We want to add a hurricane lantern to the range: kerosene, flat wick, glass globe. It's for farms, small boats and night stalls without power, where people carry it through wind and rain, then stand it down or hang it up. It has to stay alight in a gust and burn 12 hours on one fill. You should be able to open it with one thumb and have it stay open, with at least 12 mm of clear height at the burner for a match. Changing the glass mustn't need tools. Plan on 200,000 a year.

Buyers replace globes and wicks from any market, so use the common ones. The globe is 60.3 mm across the top, 66.7 across the foot, 88.9 tall and about 85 at the belly, and can be 1% over or under. The wick is 12.7 x 2 mm and burns about 18 ml an hour. For the shelf and the carton, keep it under 280 mm tall with the handle down and under 165 mm wide. Empty it should weigh no more than 0.65 kg. The handle has to take 20 N, which covers a full lantern being jolted. Opening it for lighting, or for a new glass, has to survive a 20 N push or pull.

We're tinware makers, and it has to leave the factory for about 5 dollars. Two limits: we have no equipment for making or bending pipe, and soldering is done by hand and is already our bottleneck.

---

**What the brief comes down to**

- Fuel: 12 h × 18 ml/h = 216 ml, with some air left above it.
- Carrying: 20 N at the handle, so 10 N on each side.
- Lighting: 12 mm clear at the burner, at the lowest point of whatever is raised, held without a hand.
- Glass: a 1% spread is 0.9 mm in height and 0.8 mm at the belly, so nothing may hold the globe rigidly.
- Money and labour: few sheet gauges, and joints that hold themselves before the solder goes on.

**Decisions**

1. **Air comes down the sides from the top.** Slots beside the burner would be simplest, but a gust then enters on one side and crosses the flame. Ducts that start inside the chimney are sheltered, but they feed burnt gas back and dim the light. I take fresh air outside the chimney, under a hood skirt and through slots in the hood's top, and lead it down two side tubes to a chamber below the burner. Only a little burnt gas is bled in, to steady the flame. Inlets and exhaust are at most about 50 mm apart in height, so a gust presses on both.

2. **The tubes are also the frame.** Each has about 170 mm² of clear section. A round pipe would need a 14.7 mm bore for that, and we can't make or bend it. Instead each tube is two pressed halves of 0.38 mm sheet, with the rear flange folded over the front one. The same flange carries the bail's ears. Over the seams the lantern is 147 mm wide.

3. **One shell holds fuel and air.** A separate air box above the tank would have to be at least as high as a tube, about 15 mm. At roughly 269 mm the lantern would still fit, but it costs another shell and another soldered seam. A conical deck inside the tank's dome does the job. About 300 ml lies under it, and fuel closes the filler's foot with some 30 ml of air left, so the fill is 270 ml. The filler's lip lies 5 mm below the deck's neck, so an overfilled tank spills outside and not into the air chamber. The tank breathes through 0.1 mm round the burner's spigot.

4. **The whole globe rises on a crank.** Tipping the glass forward for lighting would first need the chimney pulled up, because its bell reaches 9.5 mm down over the rim. That takes two hands. Here a thumb lever turns a 26.5 mm crank that lifts plate, guards, globe and chimney together. Latched, it gives 26.5 × (sin 23° + sin 23.5°) = 21 mm.

5. **A spring holds the glass.** The chimney slides in the hood with 0.3 mm of play a side and presses on the globe's rim through a flat seat. The stainless spring (1.5 mm wire, 53.6 mm across, 0.157 N/mm) is squeezed from 75 to 32.9 mm: 42.1 × 0.157 = 6.6 N. Glass that is tall or short only moves the chimney.

6. **The lifter is spring wire.** A 20 N push on the 59 mm lever puts 20 × 59 / 1.53 = 770 MPa in 2.5 mm wire. Mild wire would stay bent. The lever must also spring sideways over the catch's ramp.

7. **The glass comes out forwards.** A ring on the cap pulls the chimney up, the crank drops, and the plate tips forward on its hinge. Two crossed 2 mm guard wires keep the globe in until it is pulled through them.

8. **The burner twists out.** It drops into its collar and turns 25°. Two 5° ramps wedge under the collar's lugs and hold by friction (tan 5° = 0.09). Two star wheels squeeze the 2 mm wick to about 1.2 mm and feed it by the key.

9. **Sheet gauge follows the mass limit.** Roughly 0.35 kg of the lantern is sheet. Going from 0.38 to 0.5 mm would add about 0.11 kg and use up the limit. Thicker are only the hinge strap (0.46 mm), the star wheels (0.76 mm) and the lifter's two plates (1.21 mm). The burner cone, estimated at 250 °C, is brass, because tin melts at 232 °C.

**Making 200,000 a year**

- *Tank, deck, hood, sleeve, chimney, collar, burner body, cone:* drawn in stages, trimmed and pierced. Walls open toward the mouth.
- *Bottom, top cap, globe plate, burner top:* shallow draws with rolled or folded rims.
- *Filler neck and cap:* drawn, with a coarse 3 mm pitch thread rolled in.
- *Tube halves:* pressed and pierced, then folded together.
- *Catch and bearing plates, strap, ring clip, wick tube, star wheels:* blanked; all but the wheels are then bent.
- *Bail, guards, ring, wick shaft, lifter:* formed from wire. The spring is coiled.
- *Gasket:* cut from nitrile sheet.
- *Bought:* globe and wick.
- *Finish:* 5 µm of tin on the steel, except the stainless spring.

**Assembly**

1. Solder the collar to the tank. Fold the tube halves together. Thread catch and bearing plates on the lifter.
2. Join tubes, hood, lifter and tank in a jig. Clinch the tubes' tabs from inside, rivet the catch plate's arm, then solder.
3. Solder in sleeve, deck and filler neck. Roll the bottom's rim over the foot, solder it and test for leaks.
4. Build the burner, twist it home and thread the wick.
5. Push spring and chimney up into the hood. Spread the chimney's top and bend its tabs over the cap, which already carries the ring.
6. Build the globe group from plate, cone, strap, guards and, last, the glass. Raise the chimney, slide the group in and curl the strap round the crank.
7. Close the bail's hooks in the ears and screw on the filler cap.

**Check against the brief**

| Target | Verdict |
|---|---|
| Stays alight in gusts | to be tested |
| Rain and salt air | not shown: slanting rain can reach the slots in the hood's top, and thin tin rusts at pores and scratches; needs a spray test lit and a salt test, then a wider cap or a better coating if either fails |
| 12 hours | met: 270 / 18 = 15 h |
| 12 mm for a match, stays open | 21 mm by geometry; the wire's give and the plate's sag may leave about 14 mm at the back edge; to be tested |
| One thumb | about 5 N before friction; estimated 15 to 20 N with dry guides; to be tested |
| Glass changed without tools | nominal globe: an estimated 3 to 8 N to pull it out; to be tested |
| Globes 1% over or under | partly missed, see below |
| Under 280 mm tall | met: 253.5 mm |
| Under 165 mm wide | met: 147 mm |
| 0.65 kg empty | estimated 0.54 kg; to be weighed |
| 20 N on the handle | met in the wire: 10 × 61 / 2.65 = 230 MPa against 355; ears and solder to be tested |
| 20 N push to open | lifter holds, at 770 MPa against over 1,000 for spring wire; the hinge strap comes near yield if the globe sticks, so its margin must be worked out and the strap made thicker if that is too small; to be tested |
| 20 N pull for the glass | ring wire about 10 × 19 / 1.36 = 140 MPa; clip and tabs to be tested |
| 5 dollars | not costed; served by sheet tubes, one main gauge, the shared tank shell and self-holding joints |
| Hand soldering | open: 13 places a lantern, 2.6 million a year; they must be timed against the shop's capacity, and solder saved first where clinches already hold |

**Trade-offs I accept**

- The wick tube is 13.1 mm wide inside, so a 13.5 mm wick is squeezed.
- At rest the chimney's wide part sits only 4.7 mm inside its lower guide.
- At the lever's stop the spring is about 3 mm from solid.
- Tin near the burner cone will dull.

**What must change before release**

Neither change is in the model yet: it still has the guards that let a small globe slip out, and it still leaks when laid on its side.

- A globe more than 0.5% small slips out of the guards when tipped and must be held by hand; one 1% large pulls harder, and can grip if it is also dry and dirty. The guards must hold the smallest globe and still release the largest, and be tested with both.
- Laid on its side, the lantern leaks at the wick and through the breathing gap round the burner's spigot, and if lit it could start a fire. The leak must be cut to a seep that can't spread the flame, with the tank still breathing, and be tested with the lantern lit and lying down.

design.py (build123d, millimetres) builds the pieces and their assembly, and ends with product, the parts list, where each made piece names the folder of its shop programs. Its other words: bodies: what moves as one, the first standing still; joins: how the copies of a body hold; joints: a tree, each at 0 in the pose drawn; holds_by: the pair that keeps a setting, or hand, or load; stops: copies that meet at the end of a range; loops: pins that close a linkage; couples: gears, screws, belts and cables; followers: pushed along until they touch; springs: their two ends; order: each copy with the way it comes from, and how far; show: about six seconds of the product at work; set: formed after fitting; comes_out: pulls right out; slack: loose by nature, but captive; along: threaded on before the wire is fixed; bends: pressed aside as the other moves; in_place: wound, tied or threaded where it sits; yearly: how many are made in a year; spec: the ratings, loads, sizes and flows of such a product; turn: leaves its place by turning; lead: screwed in along its way; aside: pushed off its place meanwhile. Part 1 of 2:

FILE: design.py
"""Cold-blast hurricane lantern of tinned sheet steel."""
from math import asin, cos, degrees, radians, sin, tan

from build123d import *


# A row is a corner and the radius of its bend. The section of a round piece is rows of (r, z, bend) along one face of the sheet.
T, T_BRACKET = 0.38, 1.21  # sheet gauges
GAP = 0.05  # room for solder
STRONG = "structural steel S355"

# Tank
TANK_R, FOOT_R, COLLAR_R, SHOULDER_Z = 49.5, 57, 22.5, 31.5
NECK_R, FOOT_LIP_R = COLLAR_R - T - GAP, FOOT_R - T - GAP
TANK = [(NECK_R, 57, 0), (NECK_R, 54, 1.2), (30, 51.3, 2), (31.5, 50, 2), (44.5, 42.5, 22), (48, SHOULDER_Z + 0.6, 0.8), (TANK_R, SHOULDER_Z, 1.2),
        (TANK_R, 14.5, 2), (54.9, 10.5, 9), (55.3, 3.1, 0.8), (FOOT_LIP_R, 2.5, 1), (FOOT_LIP_R, 1.15, 0)]
# A tube's hole follows its section: it is punched from the side up to the rib, to rows of (y, z from the tube's middle, bend), and from above to rows of (y, x, bend)
DOME_MOUTH = [(0.45, -7.85, 0), (0.45, -7.2, 0.55), (7.25, -6.9, 5.3), (7.25, -1.6, 0)]
DOME_HOLE = [(0.6, 25.1, 0.2), (0.6, 26.9, 0.4), (3.3, 27.1, 3), (4.9, 29.35, 2), (6.25, 30.45, 2.5), (7.25, 34, 12), (7.25, 37.05, 1), (8.3, 39.4, 1.5), (7.25, 41.4, 0), (7.25, 42.3, 0)]
BOTTOM = [(0, 1.5, 0), (30, 1.5, 60), (50, 0, 6), (FOOT_R, 0, 1.2)]  # crown
BOTTOM_RIM = [(FOOT_R, 2.8, 1.4), (55.9, 3.3, 0)]
DECK_Z, DECK_R = 27.05, TANK_R - T - GAP  # the deck is pushed up against the shoulder
SPIGOT_R, VENT, BURNER_PLAY = 8.5, 0.1, 0.35  # the burner's spigot plugs the deck's neck, and the tank breathes round it
DECK_NECK_R = SPIGOT_R + VENT + T
DECK = [(DECK_NECK_R, 25.4, 0), (DECK_NECK_R, 20.5, 1.5), (24.5, 19, 8), (43.5, 4.7, 2), (DECK_R, 4.7, 1.5), (DECK_R, 0, 0)]
COLLAR_Z, COLLAR_H, BURNER_R = 54, 16, 16.5
LUG_R, LUG_W, LUG_DROP, LUG_TURN = 15.3, 5, 0.8, 104  # two lugs in the collar's mouth lock the burner
COLLAR = [(LUG_R, COLLAR_H - LUG_DROP, 0), (16.9, COLLAR_H - LUG_DROP, 0.5), (17.7, COLLAR_H, 0.8), (19, COLLAR_H, 0.8), (19, 11.2, 1.2), (COLLAR_R, 9, 3), (COLLAR_R, 0.5, 0)]
NOTCH_X, NOTCH_W, NOTCH_H = 5.8, 8, 1.8  # notch in the collar's lower edge

# Filler, on the far side of the dome. Its lip lies 5 under the deck's neck; fuel shuts its foot with 30 ml of air left
FILLER_AT, FILLER_LEAN, FILLER_R, FILLER_TOP, FILLER_FOOT = (0, 40.9, 45), 40, 9.5, 9, -19
FILLER = Location(FILLER_AT, (-FILLER_LEAN, 0, 0))
PITCH, THREAD_DEPTH, THREAD_PLAY, THREAD_FROM, THREAD_TO = 3, 0.9, 0.15, 1, 7
FILLER_BEAD = [(FILLER_R, 0.4, 0.5), (FILLER_R + 1, -0.6, 0.8), (FILLER_R, -1.6, 0.5)]  # it seats on the dome
FILLER_NECK = [(FILLER_R - 2.5, FILLER_TOP, 0), (FILLER_R, FILLER_TOP, 1.2), (FILLER_R, FILLER_FOOT, 0)]
GASKET_T, GASKET_SQUEEZE, GASKET_BORE = 2, 0.3, 11
LID_R, LID_TOP = FILLER_R + THREAD_DEPTH + THREAD_PLAY + T, FILLER_TOP + GASKET_T - GASKET_SQUEEZE + T
GASKET_R = LID_R - T + 0.1  # it is pressed in behind the thread
FILLER_CAP = [(0, LID_TOP, 0), (LID_R, LID_TOP, 0.8), (LID_R, THREAD_FROM - 0.5, 0)]
FLUTES, FLUTE_R, FLUTE_H, FLUTE_L = 24, 1, 0.6, 3

# Air tubes: the middle line is rows of (x, z, bend)
TUBE_TOP, TUBE_FOOT, TUBE_R, TUBE_H, RIB_H, TOE_R = 206.3, 44.5, 7.4, 7.2, 0.9, 8
SEAM_R, SEAM_LIP, HEM_R = 9.9, 1.8, 0.55  # the rear half's flanges are hemmed over those of the front half
TUBE = [(20, TUBE_TOP, 0), (51.2, TUBE_TOP, 17), (65.9, TUBE_FOOT, 23), (20, TUBE_FOOT, 0)]
HEM = [(-SEAM_LIP, T, 0), (0, T, HEM_R), (0, -2 * T, HEM_R), (-SEAM_LIP, -2 * T, 0)]
EAR_X, EAR_Z, EAR_R, EAR_HOLE, EAR_ROOT_X, EAR_RISE, EAR_FALL = 60, 204, 6.8, 6, 44.2, 35, 60
BEAD_X, BEAD_W, BEAD_H, SEAM_END_X, TUBE_END_X, INTAKE_X = 34.6, 2, 0.5, 35.8, 30.6, 31.8  # a shoulder against the hood; the end inside it is cut back below, for the fresh air
HOOD_SEAM = [(BEAD_X - BEAD_W / 2, TOE_R), (BEAD_X - BEAD_W / 2, TOE_R + 0.6), (SEAM_END_X, TOE_R + 0.6), (SEAM_END_X, 2 * SEAM_R), (0, 2 * SEAM_R)]
HOOD_END = [(TUBE_END_X, 1), (TUBE_END_X, TOE_R), *HOOD_SEAM, *[(x, -across) for x, across in HOOD_SEAM[::-1]], (INTAKE_X, -TOE_R), (INTAKE_X, -1)]
DOME_END = [(0, 30), (49.1, 30), (46.7, TUBE_FOOT - TOE_R + 0.5), (45.1, TUBE_FOOT - TOE_R + 0.5), (43.3, 39), (36, TUBE_FOOT), (22.5, 51),
            (22.5, TUBE_FOOT + TOE_R), (27.5, TUBE_FOOT + TOE_R), (27.5, 60), (0, 60)]  # the seams stop at the dome
CLINCH, CLINCH_REACH, CLINCH_L = (1.4, 4.4), 10, 3  # each half has a tab at each end, which is bent over inside dome and hood
CLINCH_GAP = [(20, CLINCH[0]), (36.4, CLINCH[0]), (31.2, CLINCH[1]), (20, CLINCH[1])]
PIP_Z, RIVET_Z, RIVET_W, PIP_AT, PIP_LEAN, PIP_R, PIP_H = 84.5, 71.5, 2.4, (6.55, 4.3), 63, 3.2, 0.8

# Hood, chimney and top
HOOD_Z, HOOD_R, HOOD_TOP_R, HOOD_H, HOOD_STEP, SKIRT_R = 187.5, 33.7, 32.3, 38, 19, 40.6
FLUE_R, CHIMNEY_R, GUIDE_PLAY = 23.7, 27.7, 0.3
LIP_R = FLUE_R + GUIDE_PLAY
HOOD = [(LIP_R, HOOD_H - 3, 0), (LIP_R, HOOD_H, 1.2), (HOOD_TOP_R, HOOD_H, 2.5), (HOOD_TOP_R, HOOD_STEP + 0.9, 1), (HOOD_R, HOOD_STEP - 0.5, 1.4),
        (HOOD_R, 4, 1.5), (SKIRT_R, 1.2, 1.2), (SKIRT_R, 0, 0)]
HOOD_SLOTS, HOOD_SLOT_R, HOOD_SLOT = 8, 28.2, (10, 2)  # air slots in the hood's top
SLEEVE_R, SLEEVE_RIM_R, SLEEVE_FLANGE, SLEEVE_NOTCH = CHIMNEY_R + GUIDE_PLAY + T, 33, 20.1, (30.3, 21)
SLEEVE = [(SLEEVE_R, -0.8, 0), (SLEEVE_R, SLEEVE_FLANGE, 0.8), (30.95, SLEEVE_FLANGE, 0.8), (33.95, SLEEVE_FLANGE - 3, 0)]  # its sloping rim seats under the hood's step
CHIMNEY_Z, BELL_R, BELL_Z, BELL_LIP_R, SPRING_SEAT = 151.3, 34.5, 5, 37, 40.9
BELL_SEAT_R, BELL_SEAT = 30.5, 9.88  # a flat seat for the globe's rim, so that the chimney is lifted without wedging
CHIMNEY = [(FLUE_R, SPRING_SEAT, 0.8), (CHIMNEY_R, SPRING_SEAT, 0.8), (CHIMNEY_R, BELL_SEAT, 0.8), (BELL_SEAT_R, BELL_SEAT, 0.8), (31.3, 7.7, 4), (BELL_R, BELL_Z, 2),
           (BELL_R, 2.2, 0.8), (BELL_LIP_R, 1.4, 1.2), (BELL_LIP_R, 0, 0)]
POSTS, POST_R, POST_STEP, WINDOW_Z, WINDOW_W, WINDOW_BEND, TAB_GAP, TAB_H, TAB_L = 4, 25, 76.2, 81.5, 25.6, 4, 28.6, 2, 3.6
BLEED_HOLES, BLEED_D, BLEED_Z = 8, 3, 62
TOP_TURN, CAP_Z, CAP_H, CAP_R, CAP_FLAT, CAP_SLOPE = 15, 238.3, 12, 35, 11, tan(radians(17))
CAP = [(0, CAP_H, 0), (CAP_FLAT, CAP_H, 10), (CAP_R, CAP_H - (CAP_R - CAP_FLAT) * CAP_SLOPE, 2.6)]
CAP_RIM = [(CAP_R, 0, 2.2), (CAP_R - 3, 0, 0)]
TAB_Z = CAP_Z + CAP_H - (POST_R - CAP_FLAT) * CAP_SLOPE - CHIMNEY_Z  # the cap's upper face at the posts
POST_TOP = TAB_Z - T - 0.02
CHIMNEY_TOP = [(POST_R - TAB_L, TAB_Z + T + TAB_L * CAP_SLOPE, 0), (POST_R, TAB_Z + TAB_H, 1.2), (POST_R, POST_STEP + 1.8, 1), (FLUE_R, POST_STEP, 1)]
TAB_SLOT_R, TAB_SLOT = 23.9, (2.4, 9.4)
DRAINS, DRAIN_D, DRAIN_AT, DRAIN_LEAN, DRAIN_TURN = 12, 1.2, (34.2, 0, 4.4), 50, 11
RING_D, CLIP_W, CLIP_WINDOW, CLIP_FOOT = 2.4, 17, 5, 5
RING_Z, CLIP_R = CAP_Z + CAP_H + RING_D / 2, RING_D / 2 + 0.4  # the ring hangs loosely in its clip
RING = [(4.8, 0, 0, 0), (11.5, 0, 0, 2.5), (19, -27, 0, 13), (-19, -27, 0, 13), (-11.5, 0, 0, 2.5), (3, 0, 0, 0)]  # its ends lie under a knuckle
CLIP_FEET = [(-CLIP_FOOT, -RING_D / 2 - 2 * T, 0), (-CLIP_R, -RING_D / 2 - 2 * T, 2 * T)]
CLIP_SLOT_Y, CLIP_SLOT = CLIP_R + T / 2, (CLIP_W + 0.4, 0.8)
SPRING_WIRE, SPRING_D, SPRING_COILS, SPRING_FREE = 1.5, 53.6, 2, 75
SPRING_Z = CHIMNEY_Z + SPRING_SEAT
SPRING_FITTED = HOOD_Z + HOOD_H - T - SPRING_Z

# Bail: rows of (x, y, z, bend) from its hinge line
BAIL_D, BAIL_X, BAIL_Z, HOOK_R = 3, 61, 208.9, 4
BAIL_HOOK = [(BAIL_X, 1.9, 9.5, 0), (BAIL_X, 5, -HOOK_R, HOOK_R)]
BAIL_LEG = [(BAIL_X, -5.2, -HOOK_R, HOOK_R), (BAIL_X, 0, 16.5, 12), (62.4, 0, 25, 6), (57.2, 0, 37, 8), (64.2, 0, 174.5, 58), (9.5, 0, 182.2, 5)]
BAIL_NOTCH = (0, 0, 189.8, 5)

# Burner: x runs along the wick's width, heights are from under the body's flange
BURNER_Z, BURNER_TURN, BURNER_TWIST, BURNER_SPARE = COLLAR_Z + COLLAR_H + T, -25, 25, 6
BURNER_WAIST_R, BURNER_FLANGE_R, BURNER_FLOOR, BURNER_FOOT = 15, 18.4, -17, -26
BURNER = [(0, BURNER_FOOT, 0), (SPIGOT_R, BURNER_FOOT, 1.2), (SPIGOT_R, BURNER_FLOOR, 0.8), (BURNER_WAIST_R, BURNER_FLOOR, 1.2), (BURNER_WAIST_R, -6, 1.5),
          (BURNER_R, -4, 1.5), (BURNER_R, 0, 0.4), (BURNER_FLANGE_R, 0, 0)]
RAMP_ANGLE, RAMP_GRIP = 5, 0.04  # two ramps in the wall wedge under the collar's lugs, and draw the flange down on its seat
BURNER_TOP_R, GALLERY_R, GALLERY_H = BURNER_FLANGE_R + HEM_R, 14.7, 2.5  # the gallery's slope centres the cone
GALLERY = [(0, 2 * T + GALLERY_H, 0), (GALLERY_R - GALLERY_H, 2 * T + GALLERY_H, 1.2), (GALLERY_R, 2 * T, 0.8)]
BURNER_TOP_RIM = [(BURNER_TOP_R, 2 * T, HEM_R), (BURNER_TOP_R, -T, HEM_R), (BURNER_R + 0.45, -T, 0)]
BURNER_HOLES, TOP_HOLES = [(11.5, 14, 3.4)], [(5.9, 4, 3), (10.1, 18, 2.6)]  # ring radius, count, diameter
WICK_W, WICK_T = 12.7, 2  # the standard half-inch flat wick
WICK_TOP, WICK_DOWN, WICK_FOLD = 13, 3.5, 5
WICK_FLOOR = BOTTOM[0][1] + T + WICK_DOWN - BURNER_Z
WICK = [(-WICK_T / 2, WICK_TOP, 0), (-WICK_T / 2, WICK_FLOOR + 2 * WICK_FOLD + 0.5, 8), (-32, WICK_FLOOR + 2 * WICK_FOLD + 0.5, WICK_FOLD), (-32, WICK_FLOOR, WICK_FOLD),
        (18, WICK_FLOOR, 0)]  # 150 long
WICK_TUBE_W, WICK_TUBE_T, WICK_TUBE_BEND, WICK_TUBE_SEAM = WICK_W + 0.4 + 2 * T, WICK_T + 0.2 + 2 * T, 0.4, 0.1
WICK_TUBE_FOOT, WICK_TUBE_TOP = BURNER_FOOT - 1.5, 10.5
WHEEL_R, WHEEL_ROOT, WHEEL_TEETH, WHEEL_T, WHEEL_X, WHEEL_BITE = 4, 2.7, 8, 0.76, 3.2, 0.9
WHEEL = [(r * cos(radians(k * 180 / WHEEL_TEETH)), r * sin(radians(k * 180 / WHEEL_TEETH)), 0.45) for k, r in enumerate((WHEEL_R + 0.6, WHEEL_ROOT) * WHEEL_TEETH)]
WHEEL_WINDOW, WHEEL_EAR, WHEEL_SQUARE = (WHEEL_T + 0.8, 7.2), (0.8, 1.1, 2.8), (2.2, 2.2, 0.5)
SHAFT_D, SHAFT_HOLE, SHAFT_Y, SHAFT_Z, SHAFT_TIP, KEY_X, KEY_R = 2.1, 2.4, WICK_T / 2 + WHEEL_R - WHEEL_BITE, -11.4, 15.4, -50, 7.5
KEY = [(KEY_X, (KEY_R + 1.2) * cos(radians(turn)), (KEY_R + 1.2) * sin(radians(turn)), KEY_R) for turn in range(130, -111, -60)]
SHAFT = [(SHAFT_TIP, 0, 0, 0), (KEY_X, 0, 0, 2), (KEY_X, -8, 0, 1.9), *KEY, (KEY_X, -7.4, -2.9, 0)]

# Globe, plate, cone and guards: heights are from under the plate
PLATE_Z, PLATE_R, PLATE_H, CONE_R, CONE_H = BURNER_Z + 3 * T, 36.3, 6, 15.3, 16.5
PLATE = [(CONE_R + 0.2, 0, 0), (PLATE_R, 0, 2)]
PLATE_RIM = [(PLATE_R, PLATE_H, 2.1), (34, PLATE_H, 0)]  # rolled in to a bead, which the globe's foot just passes
PLATE_HOLES, CONE_SLOT, CONE_SLOT_TURN = [(19.7, 30, 2), (22.7, 30, 2)], (17, 6), 45
CONE = [(0, CONE_H, 0), (CONE_R, CONE_H, 13), (CONE_R, 2.2, 0.8), (CONE_R + 1.5, T, 0.5), (CONE_R, T, 0.18), (CONE_R, 0, 0.18), (BURNER_FLANGE_R, 0, 0)]  # bead
GLOBE_TOP_R, GLOBE_FOOT_R, GLOBE_H = 60.3 / 2, 66.7 / 2, 88.9  # ends and height of the standard spare globe
GLOBE_R, GLASS_T, GLOBE_CHAMFER = 42.4, 2.2, 0.4  # wall and chamfer
GLOBE = [(GLOBE_TOP_R, GLOBE_H, 0), (GLOBE_TOP_R, 83, 2), (GLOBE_R, 68, 42), (GLOBE_R, 20, 30), (30.5, 6, 2), (30.5, 0, 0)]
GUARD_D, GUARD_FOOT_Y, GUARD_FOOT_Z, GUARD_PASS = 2, 20, 2.8, 2.1
GUARD_HOOK = [(-31.7, 14.7, GUARD_FOOT_Z, 0), (-28.75, GUARD_FOOT_Y, GUARD_FOOT_Z, 2)]  # closed inside the plate's wall
GUARD_EYE, GUARD_EYE_Y = (3.2, 2.2, 0.9), GUARD_FOOT_Y - 0.45
GUARD_HEEL = (-35, GUARD_FOOT_Y, GUARD_FOOT_Z, 2.5)
GUARD_LOOP = [(143, 46.5, 19, 30), (108, 47, 41, 42), (72, 47, 54, 40), (36, 46.3, 58.5, 42), (0, 44.5, 59, 42)]  # turn, r, z, bend; its flanks stand off the glass, so that its crest can spring 0.3 over the globe's belly, and keep it in when the plate tips

# Lifter: a crank in front of the tubes and a lever that leans back; sizes are from its pivot line
LIFT_D, LIFT_BEND, PIVOT_Y, PIVOT_Z, PIVOT_HOLE = 2.5, 4, -13, 80, 2.7
CRANK, CRANK_DROOP, CRANK_X, LEVER, LEVER_LEAN, LEVER_X, THUMB_W, TAIL_X, TAIL = 26.5, 23, 39, 59, 48, -47.6, 8.4, 58, 11
LIFT_ANGLE, THUMB_SET = 49, 4  # the thumb loop is set back, so that the crank can drop when the globe is tipped out
THROW = Vector(0, -cos(radians(CRANK_DROOP)), -sin(radians(CRANK_DROOP))) * CRANK
LEAN = Vector(0, sin(radians(LEVER_LEAN)), cos(radians(LEVER_LEAN)))
THUMB = Vector(-1, LEAN.Z * THUMB_SET / THUMB_W, -LEAN.Y * THUMB_SET / THUMB_W)
LIFTER = [(TAIL_X, 0, -TAIL, 0), (TAIL_X, 0, 0, LIFT_BEND), *[(x, THROW.Y * part, THROW.Z * part, bend) for x, part, bend in (
    (CRANK_X, 0, LIFT_BEND), (CRANK_X - 1, 0.78, 4), (16, 1, 8), (-16, 1, 8), (1 - CRANK_X, 0.78, 4), (-CRANK_X, 0, LIFT_BEND))],
    *[(*(Vector(LEVER_X, 0, 0) + LEAN * out + THUMB * x), bend) for x, out, bend in (
        (0, 0, LIFT_BEND), (0, LEVER, 4), (THUMB_W, LEVER, 4), (THUMB_W, LEVER - 11, 4), (LIFT_D + 0.6, LEVER - 16, 0))]]
PIN_Y, PIN_Z = PIVOT_Y + THROW.Y, PIVOT_Z + THROW.Z
STRAP_W, STRAP_T, STRAP_LEG, STRAP_TAB_W, STRAP_BEND = 20, 0.46, 10.5, 10, 0.3
STRAP_R = PLATE_Z - PIN_Z - STRAP_T
STRAP_TAB = [(STRAP_LEG, STRAP_R + STRAP_T + T, STRAP_BEND), (STRAP_LEG + 2.5, STRAP_R + STRAP_T + T, 0)]
CATCH_X, BEARING_X, WEB_Y, PAWL_Y, TONGUE_Z, TONGUE_H = -42.2, 53.5, 8.1, 37, -6.3, 7  # the catch plate lies between two bends, and locates the lifter
TONGUE = (TONGUE_Z - TONGUE_H / 2, TONGUE_Z + TONGUE_H / 2)  # goes into the tube
WEB_TOP, WEB_ROOT, WEB_FOOT, PAWL_TOP, PAWL_FOOT, PAWL_HOOK = -2.4, -4, -20, 7.5, -1.65, 0.9
CATCH_FOOT = [(10, -24, 1), (10, -28, 0.3), (6.7, -28.9, 5.4), (5.8, -32.2, 0.5), (3, -31, 1.5)]  # soldered on the tube's heel, against twisting
CATCH = [(-9, -23, 1.5), (-9, -10, 8), (-6.5, 10.5, 6), (WEB_Y, 10.5, 20), (PAWL_Y - 4, PAWL_TOP, 3), (PAWL_Y - T_BRACKET, PAWL_TOP, 0),
         (PAWL_Y - T_BRACKET, PAWL_FOOT, 0), (PAWL_Y - 4, PAWL_FOOT, 3), (WEB_Y - 3.5, -0.3, 1.6), (WEB_Y - 3.5, WEB_ROOT, 1.6), (WEB_Y - T_BRACKET, WEB_ROOT, 0),
         (WEB_Y - T_BRACKET, WEB_FOOT, 0), (WEB_Y - 2.5, WEB_FOOT, 0.9), (WEB_Y - 2.5, WEB_FOOT - 2, 0.9), *CATCH_FOOT]
ARM, ARM_SHOULDER, ARM_END = (RIVET_Z - PIVOT_Z - RIVET_W / 2, RIVET_Z - PIVOT_Z + RIVET_W / 2), 26.9, 28.1  # the tongue runs on through the tube, and is riveted on its far side
PAWL = [(PAWL_TOP, 2 * T_BRACKET, 0), (PAWL_TOP, 2.8, 0.4), (PAWL_FOOT - PAWL_HOOK, 8.4, 0.4), (PAWL_FOOT - PAWL_HOOK, 7.1, 0.3), (PAWL_FOOT, 6.5, 0.4),
        (PAWL_FOOT, 2 * T_BRACKET, 0)]  # rows of (z, out, bend): a ramp, a hook and a ledge, which holds the lever 2.5 degrees short of its stop
BEARING = [(-6, TONGUE[0], 6), (-6, 10, 6), (WEB_Y - 2, 10, 5.4), (WEB_Y - 2, TONGUE[1], 0.5), (WEB_Y - T_BRACKET, TONGUE[1], 0), (WEB_Y - T_BRACKET, TONGUE[0], 0)]
BEARING_TONGUE = [(TONGUE[1], 2 * T_BRACKET, 0), (TONGUE[1], 7, 0.6), (TONGUE[0], 7, 0.6), (TONGUE[0], 2 * T_BRACKET, 0)]  # the plate stands square to the lifter


def line(rows, close=False):
    """Straights and arcs through the rows."""
    with BuildLine() as drawn:
        FilletPolyline([row[:-1] for row in rows], radius=[row[-1] for row in (rows if close else rows[1:-1])], close=close)
    return drawn.wire()


def area(rows):
    """The face inside the rows, looking up."""
    face = Face(line(rows, close=True))
    return face if face.normal_at().Z > 0 else -face


def mirrored(rows):
    """The rows and their mirror image, back to the start."""
    return rows + [(-row[0], *row[1:]) for row in rows[::-1] if row[0]]


def box(u0, u1, v0, v1, bend=0):
    return [(u0, v0, bend), (u1, v0, bend), (u1, v1, bend), (u0, v1, bend)]


def beside(rows, step):
    """The rows moved by step to their left."""
    ways = [(Vector(b[:2]) - Vector(a[:2])).normalized() for a, b in zip(rows, rows[1:])]
    moved = []
    for (x, y, bend), a, b in zip(rows, ways[:1] + ways, ways + ways[-1:]):
        mitre = (a + b) * step / (1 + a.dot(b))
        moved.append((x - mitre.Y, y + mitre.X, bend and max(bend - step if a.cross(b).Z > 0 else bend + step, 0)))
    return moved

def section(rows, thickness=-T):
    """Sheet along the rows: to their right, or to their left if the thickness is positive."""
    return area(rows + beside(rows, thickness)[::-1])


def shell(rows, thickness=-T):
    """A round piece of sheet."""
    with BuildPart() as part:
        with BuildSketch(Plane.XZ):
            add(section(rows, thickness))
        revolve(axis=Axis.Z)
    return part.part

def wire(rows, diameter):
    """A round wire bent along the rows."""
    with BuildPart() as part:
        with BuildSketch(Plane(rows[0][:3], z_dir=Vector(rows[1][:3]) - Vector(rows[0][:3]))):
            Circle(diameter / 2)
        sweep(path=line(rows))
    return part.part


def swept(face, rows):
    """A section of (left, up) drawn along flat rows."""
    way = Vector(rows[1][:2]) - Vector(rows[0][:2])
    with BuildPart() as part:
        with BuildSketch(Plane(rows[0][:2], x_dir=(-way.Y, way.X, 0), z_dir=way)):
            add(face)
        sweep(path=line(rows))
    return part.part


def facing(turn, at=(0, 0, 0), lean=90):
    """A plane through at that looks along +x, leant so far from +z; all turned about z."""
    return Plane(Rot(0, 0, turn) * Plane(at, x_dir=(0, 1, 0), z_dir=(sin(radians(lean)), 0, cos(radians(lean)))).location)


def ring_of(count, start=0):
    return [start + k * 360 / count for k in range(count)]


def perforation(rings):
    """Rings of air holes."""
    with BuildSketch() as holes:
        for radius, count, diameter in rings:
            with PolarLocations(radius, count, 180 / count):
                Circle(diameter / 2)
    return holes.sketch


def make_tank():
    with BuildPart() as tank:
        add(shell(TANK))
        with BuildSketch(facing(0, (0, 0, TUBE_FOOT))):
            add(area(mirrored(DOME_MOUTH)))
        extrude(amount=TANK_R, both=True, mode=Mode.SUBTRACT)
        with BuildSketch(Plane.XY.offset(TUBE_FOOT)):
            with PolarLocations(0, 2, 90):
                add(area(mirrored(DOME_HOLE)))
        extrude(amount=SEAM_R, both=True, mode=Mode.SUBTRACT)
        with Locations(FILLER):
            Cylinder(FILLER_R + GAP, 16, mode=Mode.SUBTRACT)
    return tank.part


def make_bottom(rim=BOTTOM_RIM):
    """Its rim is rolled over the tank's foot."""
    return shell(BOTTOM + rim, T)


def make_deck():
    """Parts the fuel from the air chamber."""
    with BuildPart() as deck:
        add(shell(DECK))
        with Locations(Pos(0, 0, -DECK_Z) * FILLER):
            Cylinder(FILLER_R + GAP, -2 * FILLER_FOOT, mode=Mode.SUBTRACT)
    return deck.part


def collar_cuts():
    """The L-shaped slot, which the wick shaft drops into and twists along, and the notch: each punch's plane and outline."""
    half, reach = SHAFT_D / 2 + 0.3, COLLAR_R - 3
    entry, end = -SHAFT_Y, COLLAR_R * sin(radians(BURNER_TWIST + BURNER_SPARE) - asin((SHAFT_Y - half) / COLLAR_R))
    slot = [(entry - half - 0.2, COLLAR_H, 0), (entry - half - 0.2, -half, 1), (end, -half, 1), (end, half, 1), (entry + half + 0.2, half, 0.5), (entry + half + 0.2, COLLAR_H, 0)]
    return [(facing(180, (reach, 0, BURNER_Z + SHAFT_Z - COLLAR_Z)), slot), (facing(-90, (reach, NOTCH_X, 0)), box(-NOTCH_W / 2, NOTCH_W / 2, -1, NOTCH_H, 0.5))]


def make_collar():
    with BuildPart() as collar:
        add(shell(COLLAR))
        with BuildSketch():
            Circle(BURNER_R + BURNER_PLAY)
            Rectangle(2 * COLLAR_R, LUG_W, rotation=LUG_TURN, mode=Mode.SUBTRACT)
        extrude(amount=COLLAR_H, mode=Mode.SUBTRACT)
        for plane, outline in collar_cuts():
            with BuildSketch(plane):
                add(area(outline))
            extrude(amount=6, both=True, mode=Mode.SUBTRACT)
    return collar.part


def threaded(rows, outward):
    """A drawn cup with a round right-hand thread, rolled out of its wall (1) or into it (-1), that fades at both ends."""
    steps = round(8 * (THREAD_TO - THREAD_FROM) / PITCH)
    with BuildPart() as band:
        for radius, mode in ((rows[-1][0], Mode.ADD), (rows[-1][0] - T, Mode.SUBTRACT)):
            for k in range(steps + 1):
                swell = THREAD_DEPTH / 2 * sin(radians(30 * min(k, steps - k, 3))) ** 2
                with BuildSketch(Plane.XY.offset(THREAD_FROM + k * PITCH / 8)):
                    with PolarLocations(swell, 1, 45 * k, rotate=False):
                        Circle(radius + outward * swell)
            loft(mode=mode)
    with BuildPart() as cup:
        add(shell(rows))
        with Locations((0, 0, (THREAD_FROM + THREAD_TO) / 2)):
            Cylinder(2 * FILLER_R, THREAD_TO - THREAD_FROM, mode=Mode.SUBTRACT)
        add(band.part)
    return cup.part


def make_filler_neck():
    return threaded(FILLER_NECK[:-1] + FILLER_BEAD + FILLER_NECK[-1:], 1)


def make_filler_cap():
    """Flutes for the fingers are rolled into the band above its thread."""
    middle = Pos(0, 0, THREAD_TO + 0.1 + FLUTE_L / 2)
    with BuildPart() as flutes:
        with Locations(middle):
            with PolarLocations(LID_R + FLUTE_H - FLUTE_R, FLUTES):
                Cylinder(FLUTE_R, FLUTE_L)
            Cylinder(LID_R - T / 2, FLUTE_L, mode=Mode.SUBTRACT)
    with BuildPart() as cap:
        add([threaded(FILLER_CAP, -1), flutes.part])
        with Locations(middle), PolarLocations(LID_R + FLUTE_H - FLUTE_R, FLUTES):
            Cylinder(FLUTE_R - T, FLUTE_L - 2 * T, mode=Mode.SUBTRACT)
    return cap.part


def make_gasket():
    with BuildPart() as gasket:
        with BuildSketch():
            Circle(GASKET_R)
            Circle(GASKET_BORE / 2, mode=Mode.SUBTRACT)
        extrude(amount=GASKET_T)
    return gasket.part


def tube_x(z):
    """Where the middle of a tube's straight leg lies at that height."""
    return TUBE[1][0] + (TUBE[2][0] - TUBE[1][0]) * (TUBE_TOP - z) / (TUBE_TOP - TUBE_FOOT)


def pip(z):
    """The plane that touches a tube half's outer flank at that height."""
    slope, lean = tube_x(z) - tube_x(z + 1), radians(PIP_LEAN)
    return Plane((tube_x(z) + PIP_AT[0], z, PIP_AT[1]), z_dir=(sin(lean), slope * sin(lean), cos(lean)))


def trough_rows(swell=0, toe=TOE_R + 0.7):
    """The outer face of a tube half, with its rib, as (across, up, bend)."""
    return mirrored([(-toe, T, 0), (-TUBE_R - swell, T, 0.6), (0.3 - TUBE_R - swell, TUBE_H + swell, 5.3 + swell), (-1.4, TUBE_H + swell, 0.8), (0, TUBE_H + RIB_H + swell, 1.2)])


def trough(depth, dimples):
    """All that lies under a tube half's outer face (depth 0) or its inner face (depth T)."""
    def under(swell):
        rows = beside(trough_rows(swell), -depth)
        return area(rows + [(rows[-1][0], -1, 0), (rows[0][0], -1, 0)])
    with BuildPart() as part:
        add(swept(under(0), [(BEAD_X + BEAD_W / 2, TUBE_TOP, 0)] + TUBE[1:]))
        for x, swell in ((TUBE[0][0], 0), (BEAD_X - BEAD_W / 2, 0), (BEAD_X, BEAD_H), (BEAD_X + BEAD_W / 2, 0)):
            with BuildSketch(Plane((x, TUBE_TOP), (0, 1, 0), (1, 0, 0))):
                add(under(swell))
        loft(ruled=True)
        for z in dimples:
            with Locations(pip(z).offset(PIP_H - PIP_R)):
                Sphere(PIP_R - depth, rotation=(0, 90, 0))
    return part.part


def seam_edges(inset=0):
    """The outer edge of a tube's seam, with the bail ear, and its inner edge; the metal lies to the right of both."""
    start, elbow, heel, end = beside(TUBE, SEAM_R)
    top, fall = EAR_Z + EAR_R, radians(EAR_FALL)
    tip = EAR_X + EAR_R * tan(fall)
    root = Axis((tip, top), (cos(fall), sin(fall))).intersect(Axis(elbow[:2], Vector(heel[:2]) - Vector(elbow[:2])))
    outer = [start, (EAR_ROOT_X, start[1], elbow[2]), (EAR_ROOT_X + (start[1] - top) / tan(radians(EAR_RISE)), top, 2.5), (tip, top, EAR_R), (root.X, root.Y, 2.5), heel, end]
    return beside(outer, -inset), beside(beside(TUBE, -SEAM_R)[::-1], -inset)


TONGUE_SLOT, RIVET_SLOT = [box(PIVOT_Z + low - GAP, PIVOT_Z + high + GAP, -PIVOT_Y - WEB_Y - T_BRACKET - GAP, -PIVOT_Y - WEB_Y + GAP) for low, high in (TONGUE, ARM)]


def clinches():
    """A tube half's two tabs, lying on the inside of dome and hood."""
    dome, hood = [(*row[:2], 0) for row in TANK[3:5]], [(HOOD_TOP_R, HOOD_Z + z, 0) for z in (HOOD_H, 0)]
    with BuildPart() as tabs:
        for wall in (dome, hood):
            add(Rot(-90, 0, 0) * shell(beside(wall, -T)))
        with BuildSketch():
            for z in (TUBE_FOOT, TUBE_TOP):
                add(area(box(0, TANK_R, z + CLINCH[0], z + CLINCH[1])))
        extrude(amount=CLINCH_REACH, mode=Mode.INTERSECT)
        add(trough(T, ()), mode=Mode.SUBTRACT)
    return tabs.part


def tube_half(hand, inset, clinched, hem=False, slots=(), dimples=()):
    """A tube half lying on its seam, with y up the lantern and the bow toward +x (hand 1) or -x."""
    outer, inner = seam_edges(inset)
    with BuildPart() as half:
        with BuildSketch():
            add(area(outer + inner))
        extrude(amount=T)
        add(trough(0, dimples))
        add(trough(T, dimples), mode=Mode.SUBTRACT)
        split(bisect_by=Plane.XY)
        for edge in seam_edges() if hem else ():
            add(swept(section(HEM), edge))
        with BuildSketch():
            Polygon(*DOME_END, align=None)
            add(area([(x, TUBE_TOP + across, 0) for x, across in HOOD_END]))
            if clinched:  # the tab has left this gap
                add(area([(x, TUBE_FOOT + across, 0) for x, across in CLINCH_GAP]))
            else:
                add(area(box(TUBE_END_X - CLINCH_L, TUBE_END_X, TUBE_TOP + CLINCH[0], TUBE_TOP + CLINCH[1])), mode=Mode.SUBTRACT)
            with Locations((EAR_X, EAR_Z)):
                Circle(EAR_HOLE / 2)
        extrude(amount=SEAM_R, both=True, mode=Mode.SUBTRACT)
        with BuildSketch():  # the hems stop short of the hood
            add(area(box(0, SEAM_END_X, TUBE_TOP - SEAM_R, TUBE_TOP + SEAM_R)))
        extrude(amount=-SEAM_R, mode=Mode.SUBTRACT)
        for slot, side in zip(slots, (-1, 1)):
            with BuildSketch(Plane.YZ.offset(tube_x(PIVOT_Z))):
                add(area(slot))
            extrude(amount=side * SEAM_R, mode=Mode.SUBTRACT)
        if clinched:
            add(clinches())
    return half.part if hand > 0 else mirror(half.part, Plane.YZ)


def make_tube_front_right(fitted=True):
    return tube_half(1, HEM_R, fitted, slots=[TONGUE_SLOT])


def make_tube_front_left(fitted=True):
    return tube_half(-1, HEM_R, fitted, slots=[TONGUE_SLOT, RIVET_SLOT], dimples=[PIP_Z])


def make_tube_rear_right(inset=SEAM_LIP, fitted=True):
    return tube_half(-1, inset, fitted, hem=fitted)


def make_tube_rear_left(inset=SEAM_LIP, fitted=True):
    return tube_half(1, inset, fitted, hem=fitted)


MOUTH = mirrored([(v, u, bend) for u, v, bend in beside(trough_rows(toe=TOE_R + 0.1), GAP)])  # the hole that takes a tube's end


def make_hood():
    with BuildPart() as hood:
        add(shell(HOOD))
        with BuildSketch(facing(0, (0, 0, TUBE_TOP - HOOD_Z))):
            add(area(MOUTH))
        extrude(amount=SKIRT_R, both=True, mode=Mode.SUBTRACT)
        with BuildSketch(Plane.XY.offset(HOOD_H)):
            with PolarLocations(HOOD_SLOT_R, HOOD_SLOTS):
                SlotOverall(*HOOD_SLOT, rotation=90)
        extrude(amount=-2 * T, mode=Mode.SUBTRACT)
    return hood.part


def make_sleeve():
    """The chimney's lower guide; its flange parts the tube mouths, and is notched for the tube ends."""
    with BuildPart() as sleeve:
        add(shell(SLEEVE, T))
        Cylinder(SLEEVE_RIM_R, 2 * HOOD_H, mode=Mode.INTERSECT)
        with BuildSketch():
            with PolarLocations(SLEEVE_NOTCH[0], 2):
                Rectangle(SKIRT_R, SLEEVE_NOTCH[1], align=(Align.MIN, Align.CENTER))
        extrude(amount=HOOD_H, mode=Mode.SUBTRACT)
    return sleeve.part


def chimney_window(radius):
    """An exhaust window in a wall of that radius; it widens at the top, and leaves a pointed tab on each post."""
    rows = [(WINDOW_W / 2, WINDOW_Z, WINDOW_BEND), (WINDOW_W / 2, POST_TOP, 0), (TAB_GAP / 2, POST_TOP, 0), (TAB_GAP / 2, TAB_Z + TAB_H, 0), (TAB_GAP / 2 + 2.5, TAB_Z + TAB_H + TAB_L, 0)]
    return mirrored([(across * radius / POST_R, z, bend) for across, z, bend in rows])


def make_chimney(top=CHIMNEY_TOP, radius=POST_R):
    """After fitting, its top is spread, so that it stops on the hood, and its tabs are bent over the cap."""
    with BuildPart() as chimney:
        add(shell(top + CHIMNEY))
        with BuildSketch(*[facing(turn) for turn in ring_of(POSTS)]):
            add(area(chimney_window(radius)))
        extrude(amount=BELL_R, mode=Mode.SUBTRACT)
        with BuildSketch(*[facing(turn, (0, 0, BLEED_Z)) for turn in ring_of(BLEED_HOLES)]):
            Circle(BLEED_D / 2)
        extrude(amount=BELL_R, mode=Mode.SUBTRACT)
    return chimney.part


def make_spring():
    with BuildPart() as spring:
        with BuildSketch():
            Circle(SPRING_D / 2)
            Circle(SPRING_D / 2 - SPRING_WIRE, mode=Mode.SUBTRACT)
        extrude(amount=SPRING_FITTED)
    return spring.part


def make_top_cap(rim=CAP_RIM):
    with BuildPart() as cap:
        add(shell(CAP + rim))
        with BuildSketch():
            with PolarLocations(TAB_SLOT_R, POSTS):
                Rectangle(*TAB_SLOT)
            with GridLocations(0, 2 * CLIP_SLOT_Y, 1, 2):
                Rectangle(*CLIP_SLOT)
        extrude(amount=CAP_H, mode=Mode.SUBTRACT)
        with BuildSketch(*[facing(turn, DRAIN_AT, DRAIN_LEAN) for turn in ring_of(DRAINS, DRAIN_TURN)]):
            Circle(DRAIN_D / 2)
        extrude(amount=1, both=True, mode=Mode.SUBTRACT)
    return cap.part


def make_ring_clip(feet=CLIP_FEET):
    """A staple with two knuckles; its feet are flattened under the cap."""
    with BuildPart() as clip:
        with BuildSketch(Plane.YZ):
            add(section(mirrored(feet + [(-CLIP_R, CLIP_R, CLIP_R - 0.01)]), T))
        extrude(amount=CLIP_W / 2, both=True)
        Box(CLIP_WINDOW, 2 * RING_D, 2 * CLIP_R, align=(Align.CENTER, Align.CENTER, Align.MIN), mode=Mode.SUBTRACT)
    return clip.part


def make_pull_ring():
    return wire(RING, RING_D)


def bail_rows(hook=BAIL_HOOK):
    return mirrored(hook + BAIL_LEG + [BAIL_NOTCH])


def make_bail(hook=BAIL_HOOK):
    return wire(bail_rows(hook), BAIL_D)


WICK_SLOT = box(-WICK_TUBE_W / 2 - GAP, WICK_TUBE_W / 2 + GAP, -WICK_TUBE_T / 2 - GAP, WICK_TUBE_T / 2 + GAP, WICK_TUBE_BEND + T)


def ramp_slot():
    """An L-shaped slot in the burner's wall: a lug enters its upright, and the ramp runs in under it."""
    def across(turn):
        return (BURNER_R - T / 2) * sin(radians(LUG_TURN - 90 + turn))
    half, lug = degrees(asin(LUG_W / 2 / BURNER_R)), -2 * T - LUG_DROP
    back, entry, tight, end = across(half + 1.5), across(-half - 1.5), across(-half - BURNER_TWIST), across(-half - BURNER_TWIST - BURNER_SPARE)
    ramp = [(u, lug + RAMP_GRIP + (tight - u) * tan(radians(RAMP_ANGLE)), 0.3) for u in (end, entry)]
    return [(back, -6.5, 0.5), (back, lug + 0.8, 0.3), (end, lug + 0.8, 0.3), *ramp, (entry, -6.5, 0.5)]


def make_burner_body():
    with BuildPart() as body:
        add(shell(BURNER, T))
        with BuildSketch(Plane.XY.offset(BURNER_FOOT)):
            add(area(WICK_SLOT))
            add(perforation(BURNER_HOLES))
        extrude(amount=BURNER_FLOOR - BURNER_FOOT + 2 * T, mode=Mode.SUBTRACT)
        with Locations((0, SHAFT_Y, SHAFT_Z)):
            Cylinder(SHAFT_HOLE / 2, 2 * BURNER_R, rotation=(0, 90, 0), mode=Mode.SUBTRACT)
        with BuildSketch(*[facing(turn) for turn in ring_of(2, 90)]):
            add(area(ramp_slot()))
        extrude(amount=BURNER_FLANGE_R, mode=Mode.SUBTRACT)
    return body.part

def make_burner_top(rim=BURNER_TOP_RIM):
    """Its rim is folded round the body's flange."""
    with BuildPart() as top:
        add(shell(GALLERY + rim))
        with BuildSketch():
            add(area(WICK_SLOT))
            add(perforation(TOP_HOLES))
        extrude(amount=2 * T + GALLERY_H, mode=Mode.SUBTRACT)
    return top.part


def make_wick_tube():
    x, y, bend = WICK_TUBE_W / 2, WICK_TUBE_T / 2, WICK_TUBE_BEND + T
    with BuildPart() as tube:
        with BuildSketch(Plane.XY.offset(WICK_TUBE_FOOT)):
            add(section(mirrored([(-WICK_TUBE_SEAM / 2, -y, 0), (-x, -y, bend), (-x, y, bend)])))
        extrude(amount=WICK_TUBE_TOP - WICK_TUBE_FOOT)
        with BuildSketch(Plane.XZ):
            with Locations((-WHEEL_X, SHAFT_Z), (WHEEL_X, SHAFT_Z)):
                Rectangle(*WHEEL_WINDOW)
        extrude(amount=-WICK_TUBE_T, mode=Mode.SUBTRACT)
    return tube.part


def make_wick_shaft(ears=True):
    """After fitting, it is swaged into each wheel's square hole, with ears on both sides."""
    with BuildPart() as shaft:
        add(wire(SHAFT, SHAFT_D))
        if ears:
            with GridLocations(2 * WHEEL_X, 0, 2, 1), GridLocations(WHEEL_T + WHEEL_EAR[0], 0, 2, 1):
                Box(WHEEL_EAR[0], SHAFT_HOLE, SHAFT_HOLE, mode=Mode.SUBTRACT)
                Box(*WHEEL_EAR)
            with BuildSketch(Plane.YZ.offset(-WHEEL_X), Plane.YZ.offset(WHEEL_X)):
                RectangleRounded(*WHEEL_SQUARE)
            extrude(amount=WHEEL_T / 2, both=True)
    return shaft.part


def make_star_wheel():
    with BuildPart() as wheel:
        with BuildSketch():
            add(area(WHEEL))
            RectangleRounded(*WHEEL_SQUARE, mode=Mode.SUBTRACT)
        extrude(amount=WHEEL_T / 2, both=True)
    return wheel.part


def make_wick():
    with BuildPart() as wick:
        with BuildSketch(Plane.YZ):
            add(section(WICK, WICK_T))
        extrude(amount=WICK_W / 2, both=True)
    return wick.part


STRAP_SLOT = box(-STRAP_TAB_W / 2 - GAP, STRAP_TAB_W / 2 + GAP, PIN_Y + STRAP_LEG - STRAP_T - 0.2, PIN_Y + STRAP_LEG + 0.2)


def guard_holes():
    return [facing(turn, (PLATE_R - 6, y, GUARD_FOOT_Z)) for turn in ring_of(2) for y in (GUARD_EYE_Y, -GUARD_EYE_Y)]


def make_globe_plate(rim=PLATE_RIM):
    with BuildPart() as plate:
        add(shell(PLATE + rim, T))
        with BuildSketch():
            add(perforation(PLATE_HOLES))
            add(area(STRAP_SLOT))
        extrude(amount=T, mode=Mode.SUBTRACT)
        with BuildSketch(*guard_holes()):
            RectangleRounded(*GUARD_EYE)
        extrude(amount=2.5, both=True, mode=Mode.SUBTRACT)
    return plate.part


def make_cone(rows=CONE):
    """A bead, raised after fitting, clinches the plate on its flange."""
    with BuildPart() as cone:
        add(shell(rows))
        with BuildSketch():
            SlotOverall(*CONE_SLOT, rotation=CONE_SLOT_TURN)
        extrude(amount=2 * CONE_H, mode=Mode.SUBTRACT)
    return cone.part


def make_globe():
    with BuildPart() as globe:
        add(shell(GLOBE, -GLASS_T))
        with BuildSketch(Plane.XZ):
            add(area(box(GLOBE[-1][0] - GLASS_T / 2, GLOBE_FOOT_R, 0, GLASS_T)))
        revolve(axis=Axis.Z)
        chamfer(globe.edges().group_by(Axis.Z)[-1].sort_by(SortBy.LENGTH)[-1], GLOBE_CHAMFER)
    return globe.part


def guard_rows(wider, hook):
    """A hoop that rises from two feet at -x, round the far side of the globe."""
    half = hook + [GUARD_HEEL] + [(r * cos(radians(turn)), (r + wider) * sin(radians(turn)), z, bend) for turn, r, z, bend in GUARD_LOOP]
    return half + [(x, -y, z, bend) for x, y, z, bend in half[-2::-1]]


def make_inner_guard(hook=GUARD_HOOK):
    return wire(guard_rows(0, hook), GUARD_D)


def make_outer_guard(hook=GUARD_HOOK):
    return wire(guard_rows(GUARD_PASS, hook), GUARD_D)


def make_lifter():
    return wire(LIFTER, LIFT_D)


def make_hinge_strap(tab=STRAP_TAB, curled=True):
    """After fitting, its tab is flattened on the plate and its front leg is curled round the crank."""
    outside = STRAP_R + STRAP_T
    with BuildPart() as strap:
        with BuildSketch(Plane.YZ):
            Circle(outside)
            Circle(STRAP_R, mode=Mode.SUBTRACT)
            add(area(box(0, outside, 0, outside)), mode=Mode.SUBTRACT)
            add(section([(0, STRAP_R, 0), (STRAP_LEG, STRAP_R, STRAP_BEND + STRAP_T)] + tab, STRAP_T))
            if not curled:
                add(area(box(-outside, outside, -outside, 0)), mode=Mode.SUBTRACT)
                add(area(box(-outside, -STRAP_R, -radians(180) * (STRAP_R + STRAP_T / 2), 0)))
        extrude(amount=STRAP_W / 2, both=True)
        with BuildSketch():
            for side in (1, -1):
                add(area(box(side * STRAP_TAB_W / 2, side * STRAP_W, STRAP_LEG - 2, 2 * STRAP_LEG)))
        extrude(amount=STRAP_LEG, mode=Mode.SUBTRACT)
    return strap.part


def bracket(face, flanges, way):
    """A plate across the pivot line, with flanges at (y, rows of (z, out, bend)) that are bent toward +x (way 1) or -x."""
    with BuildPart() as part:
        with BuildSketch(Plane.YZ):
            add(area(face))
            Circle(PIVOT_HOLE / 2, mode=Mode.SUBTRACT)
        extrude(amount=way * T_BRACKET)
        for y, rows in flanges:
            with BuildSketch(Plane.XZ.offset(-y)):
                add(area([(way * out, z, bend) for z, out, bend in rows]))
            extrude(amount=-T_BRACKET)
            with BuildSketch(Plane.XZ.offset(T_BRACKET - y)):
                add(area(box(0, way * T_BRACKET, rows[-1][0], rows[0][0])))
            revolve(axis=Axis((2 * way * T_BRACKET, y - T_BRACKET, 0), (0, 0, -way)), revolution_arc=90)
    return part.part


def catch_flanges(arm_end=ARM_END):
    web = [(WEB_ROOT, 2 * T_BRACKET, 0), (WEB_ROOT, 2.8, 0.3), (WEB_TOP, 3.2, 0.3), (WEB_TOP, 13.7, 0.15), (TONGUE[1], 13.7, 0.15), (TONGUE[1], 18, 2), (ARM[1] + 1.2, ARM_SHOULDER - 0.1, 0.4),
           (ARM[1], ARM_SHOULDER, 0.3), (ARM[1], arm_end, 0.4), (ARM[0], arm_end, 0.4), (TONGUE[0], 18, 0), (TONGUE[0], 14.4, 0.4), (-14, 14.2, 10), (WEB_FOOT, 10.5, 0.6), (WEB_FOOT, 2 * T_BRACKET, 0)]
    return [(WEB_Y, web), (PAWL_Y, PAWL)]


def make_catch_plate():
    """The lever turns in it, stops on its web and springs under its pawl."""
    with BuildPart() as head:
        with Locations(pip(RIVET_Z).offset(PIP_H - PIP_R)):
            Sphere(PIP_R, rotation=(0, 90, 0))
        add(trough(0, ()), mode=Mode.SUBTRACT)
    with BuildPart() as catch:
        add(bracket(CATCH, catch_flanges(), -1))
        add(Pos(-CATCH_X, -PIVOT_Y, -PIVOT_Z) * FRONT * mirror(head.part, Plane.YZ, mode=Mode.PRIVATE))
    return catch.part


def make_bearing_plate():
    return bracket(BEARING, [(WEB_Y, BEARING_TONGUE)], 1)


BURNER_AT = Pos(0, 0, BURNER_Z) * Rot(0, 0, BURNER_TURN)
SHAFT_AT = BURNER_AT * Pos(0, SHAFT_Y, SHAFT_Z)
TOP_AT, FRONT, REAR = Rot(0, 0, TOP_TURN), Rot(90, 0, 0), Rot(0, 0, 180) * Rot(90, 0, 0)

if __name__ == "__main__":
    wheel = make_star_wheel()
    assembly = Compound(children=[
        make_tank(),  # Tank-1
        make_bottom(),  # Bottom-1
        Pos(0, 0, DECK_Z) * make_deck(),  # Deck-1
        Pos(0, 0, COLLAR_Z) * Rot(0, 0, BURNER_TURN - BURNER_TWIST) * make_collar(),  # Collar-1
        FILLER * make_filler_neck(),  # Filler neck-1
        FILLER * make_filler_cap(),  # Filler cap-1
        FILLER * Pos(0, 0, FILLER_TOP - GASKET_SQUEEZE) * make_gasket(),  # Gasket-1
        FRONT * make_tube_front_left(),  # Tube front left-1
        FRONT * make_tube_front_right(),  # Tube front right-1
        REAR * make_tube_rear_left(),  # Tube rear left-1
        REAR * make_tube_rear_right(),  # Tube rear right-1
        Pos(0, 0, HOOD_Z) * make_hood(),  # Hood-1
        Pos(0, 0, HOOD_Z) * make_sleeve(),  # Hood sleeve-1
        TOP_AT * Pos(0, 0, CHIMNEY_Z) * Rot(0, 0, 45) * make_chimney(),  # Chimney-1
        Pos(0, 0, SPRING_Z) * make_spring(),  # Spring-1
        TOP_AT * Pos(0, 0, CAP_Z) * make_top_cap(),  # Top cap-1
        TOP_AT * Pos(0, 0, RING_Z) * make_ring_clip(),  # Ring clip-1
        TOP_AT * Pos(0, 0, RING_Z) * make_pull_ring(),  # Pull ring-1
        Pos(0, 0, BAIL_Z) * make_bail(),  # Bail-1
        BURNER_AT * make_burner_body(),  # Burner body-1
        BURNER_AT * make_burner_top(),  # Burner top-1
        BURNER_AT * make_wick_tube(),  # Wick tube-1
        BURNER_AT * make_wick(),  # Wick-1
        SHAFT_AT * make_wick_shaft(),  # Wick shaft-1
        *[SHAFT_AT * Pos(x, 0, 0) * Rot(0, 90, 0) * wheel for x in (-WHEEL_X, WHEEL_X)],  # Star wheel
        Pos(0, 0, PLATE_Z) * make_globe_plate(),  # Globe plate-1
        Pos(0, 0, PLATE_Z) * Rot(0, 0, BURNER_TURN - CONE_SLOT_TURN) * make_cone(),  # Burner cone-1
        Pos(0, 0, PLATE_Z + T) * make_globe(),  # Globe-1
        Pos(0, 0, PLATE_Z) * Rot(0, 0, 180) * make_inner_guard(),  # Inner guard-1
        Pos(0, 0, PLATE_Z) * make_outer_guard(),  # Outer guard-1
        Pos(0, PIN_Y, PIN_Z) * make_hinge_strap(),  # Hinge strap-1
        Pos(0, PIVOT_Y, PIVOT_Z) * make_lifter(),  # Lifter-1
        Pos(CATCH_X, PIVOT_Y, PIVOT_Z) * make_catch_plate(),  # Catch plate-1
        Pos(BEARING_X, PIVOT_Y, PIVOT_Z) * make_bearing_plate(),  # Bearing plate-1
    ])


def tinned(*names, material="steel DC01", **words):
    return {name: {"folder": name.lower().replace(" ", "_"), "material": material, "finish": "dark grey tinned steel", **words} for name in names}


def way(place, *direction):
    return list((Location((0, 0, 0), place.orientation) * Pos(*direction)).position)


def threading(x, corner):
    # A plate goes from x on the pivot line along the lifter and off its tail; its turns at the bends are left out
    stations = [Vector(x, 0, 0)] + [Vector(row[:3]) for row in LIFTER[corner::-1]] + [Vector(TAIL_X, 0, -4 * TAIL)]
    return [list(b - a) for a, b in zip(stations, stations[1:])]


UP, DOWN, LEFT, RIGHT, FORE = [0, 0, 1], [0, 0, -1], [-1, 0, 0], [1, 0, 0], [0, -1, 0]
FILLER_WAY, SHAFT_WAY = way(FILLER, *UP), way(BURNER_AT, *RIGHT)
product = {
    "name": "Hurricane lantern",
    "yearly": 200000,
    "pieces": {
        **tinned("Tank", "Deck", "Collar", "Hood", "Hood sleeve", "Burner body", "Wick tube", "Star wheel", "Bearing plate"),
        **tinned("Filler neck", "Filler cap", "Top cap", "Globe plate"),
        **tinned("Bottom", "Tube front left", "Tube front right", "Tube rear left", "Tube rear right", "Chimney", "Ring clip", "Burner top", "Hinge strap", set=True),
        **tinned("Pull ring", material=STRONG),
        **tinned("Bail", "Wick shaft", "Catch plate", "Inner guard", "Outer guard", material=STRONG, set=True),
        "Burner cone": {"folder": "burner_cone", "material": "brass C260", "finish": "#655548 tarnished brass", "set": True},  # too hot for tin
        **tinned("Lifter", material="spring steel", flexible=True),
        "Spring": {"folder": "spring", "material": "stainless steel 304", "finish": "stainless steel"},
        "Gasket": {"folder": "gasket", "material": "rubber NBR", "finish": "black rubber"},
        "Globe": {"bought": "lantern globe 60.3 x 66.7 x 88.9, heat-resistant glass", "material": "glass", "finish": "clear", "grams": 110},
        "Wick": {"bought": "flat cotton wick 12.7 x 2 x 150", "material": "cotton fabric", "finish": "white fabric", "grams": 2},
    },
    "bodies": {
        "frame": ["Tank-1"],
        "burner": ["Burner body-1", "Burner top-1", "Wick tube-1"],
        "crank": ["Lifter-1"],
        "globe": ["Globe plate-1", "Burner cone-1", "Globe-1", "Inner guard-1", "Outer guard-1", "Hinge strap-1"],
        "chimney": ["Chimney-1", "Top cap-1", "Ring clip-1"],
        "ring": ["Pull ring-1"],
        "bail": ["Bail-1"],
        "key": ["Wick shaft-1", "Star wheel-1", "Star wheel-2"],
        "wick": ["Wick-1"],
        "filler cap": ["Filler cap-1", "Gasket-1"],
    },
    "joins": [
        *[[name, "Tank-1", "solder"] for name in ("Bottom-1", "Deck-1", "Collar-1", "Filler neck-1")],
        ["Bottom-1", "Tank-1", "crimp"], ["Filler neck-1", "Deck-1", "solder"], ["Hood sleeve-1", "Hood-1", "solder"],
        *[[f"Tube rear {side}-1", f"Tube front {side}-1", "crimp"] for side in ("left", "right")],
        *[[f"Tube {half} {side}-1", end, how] for half in ("front", "rear") for side in ("left", "right") for end in ("Tank-1", "Hood-1") for how in ("stake", "solder")],
        *[["Catch plate-1", "Tube front left-1", how] for how in ("stake", "solder")], ["Bearing plate-1", "Tube front right-1", "solder"],
        ["Chimney-1", "Top cap-1", "stake"], ["Ring clip-1", "Top cap-1", "stake"],  # tabs bent over in slots, as is the hinge strap's
        ["Burner top-1", "Burner body-1", "crimp"], ["Wick tube-1", "Burner body-1", "solder"],  # soldered at its cool foot
        *[["Wick shaft-1", f"Star wheel-{k}", "stake"] for k in (1, 2)], ["Gasket-1", "Filler cap-1", "press"],
        ["Burner cone-1", "Globe plate-1", "crimp"], ["Hinge strap-1", "Globe plate-1", "stake"],
        ["Inner guard-1", "Globe plate-1", "stake"], ["Outer guard-1", "Globe plate-1", "stake"], ["Outer guard-1", "Inner guard-1", "weld"],  # ends clinched in the wall, crossings resistance-welded
        ["Globe-1", "Globe plate-1", "rests"], *[["Globe-1", f"{side} guard-1", "snap"] for side in ("Inner", "Outer")],
    ],
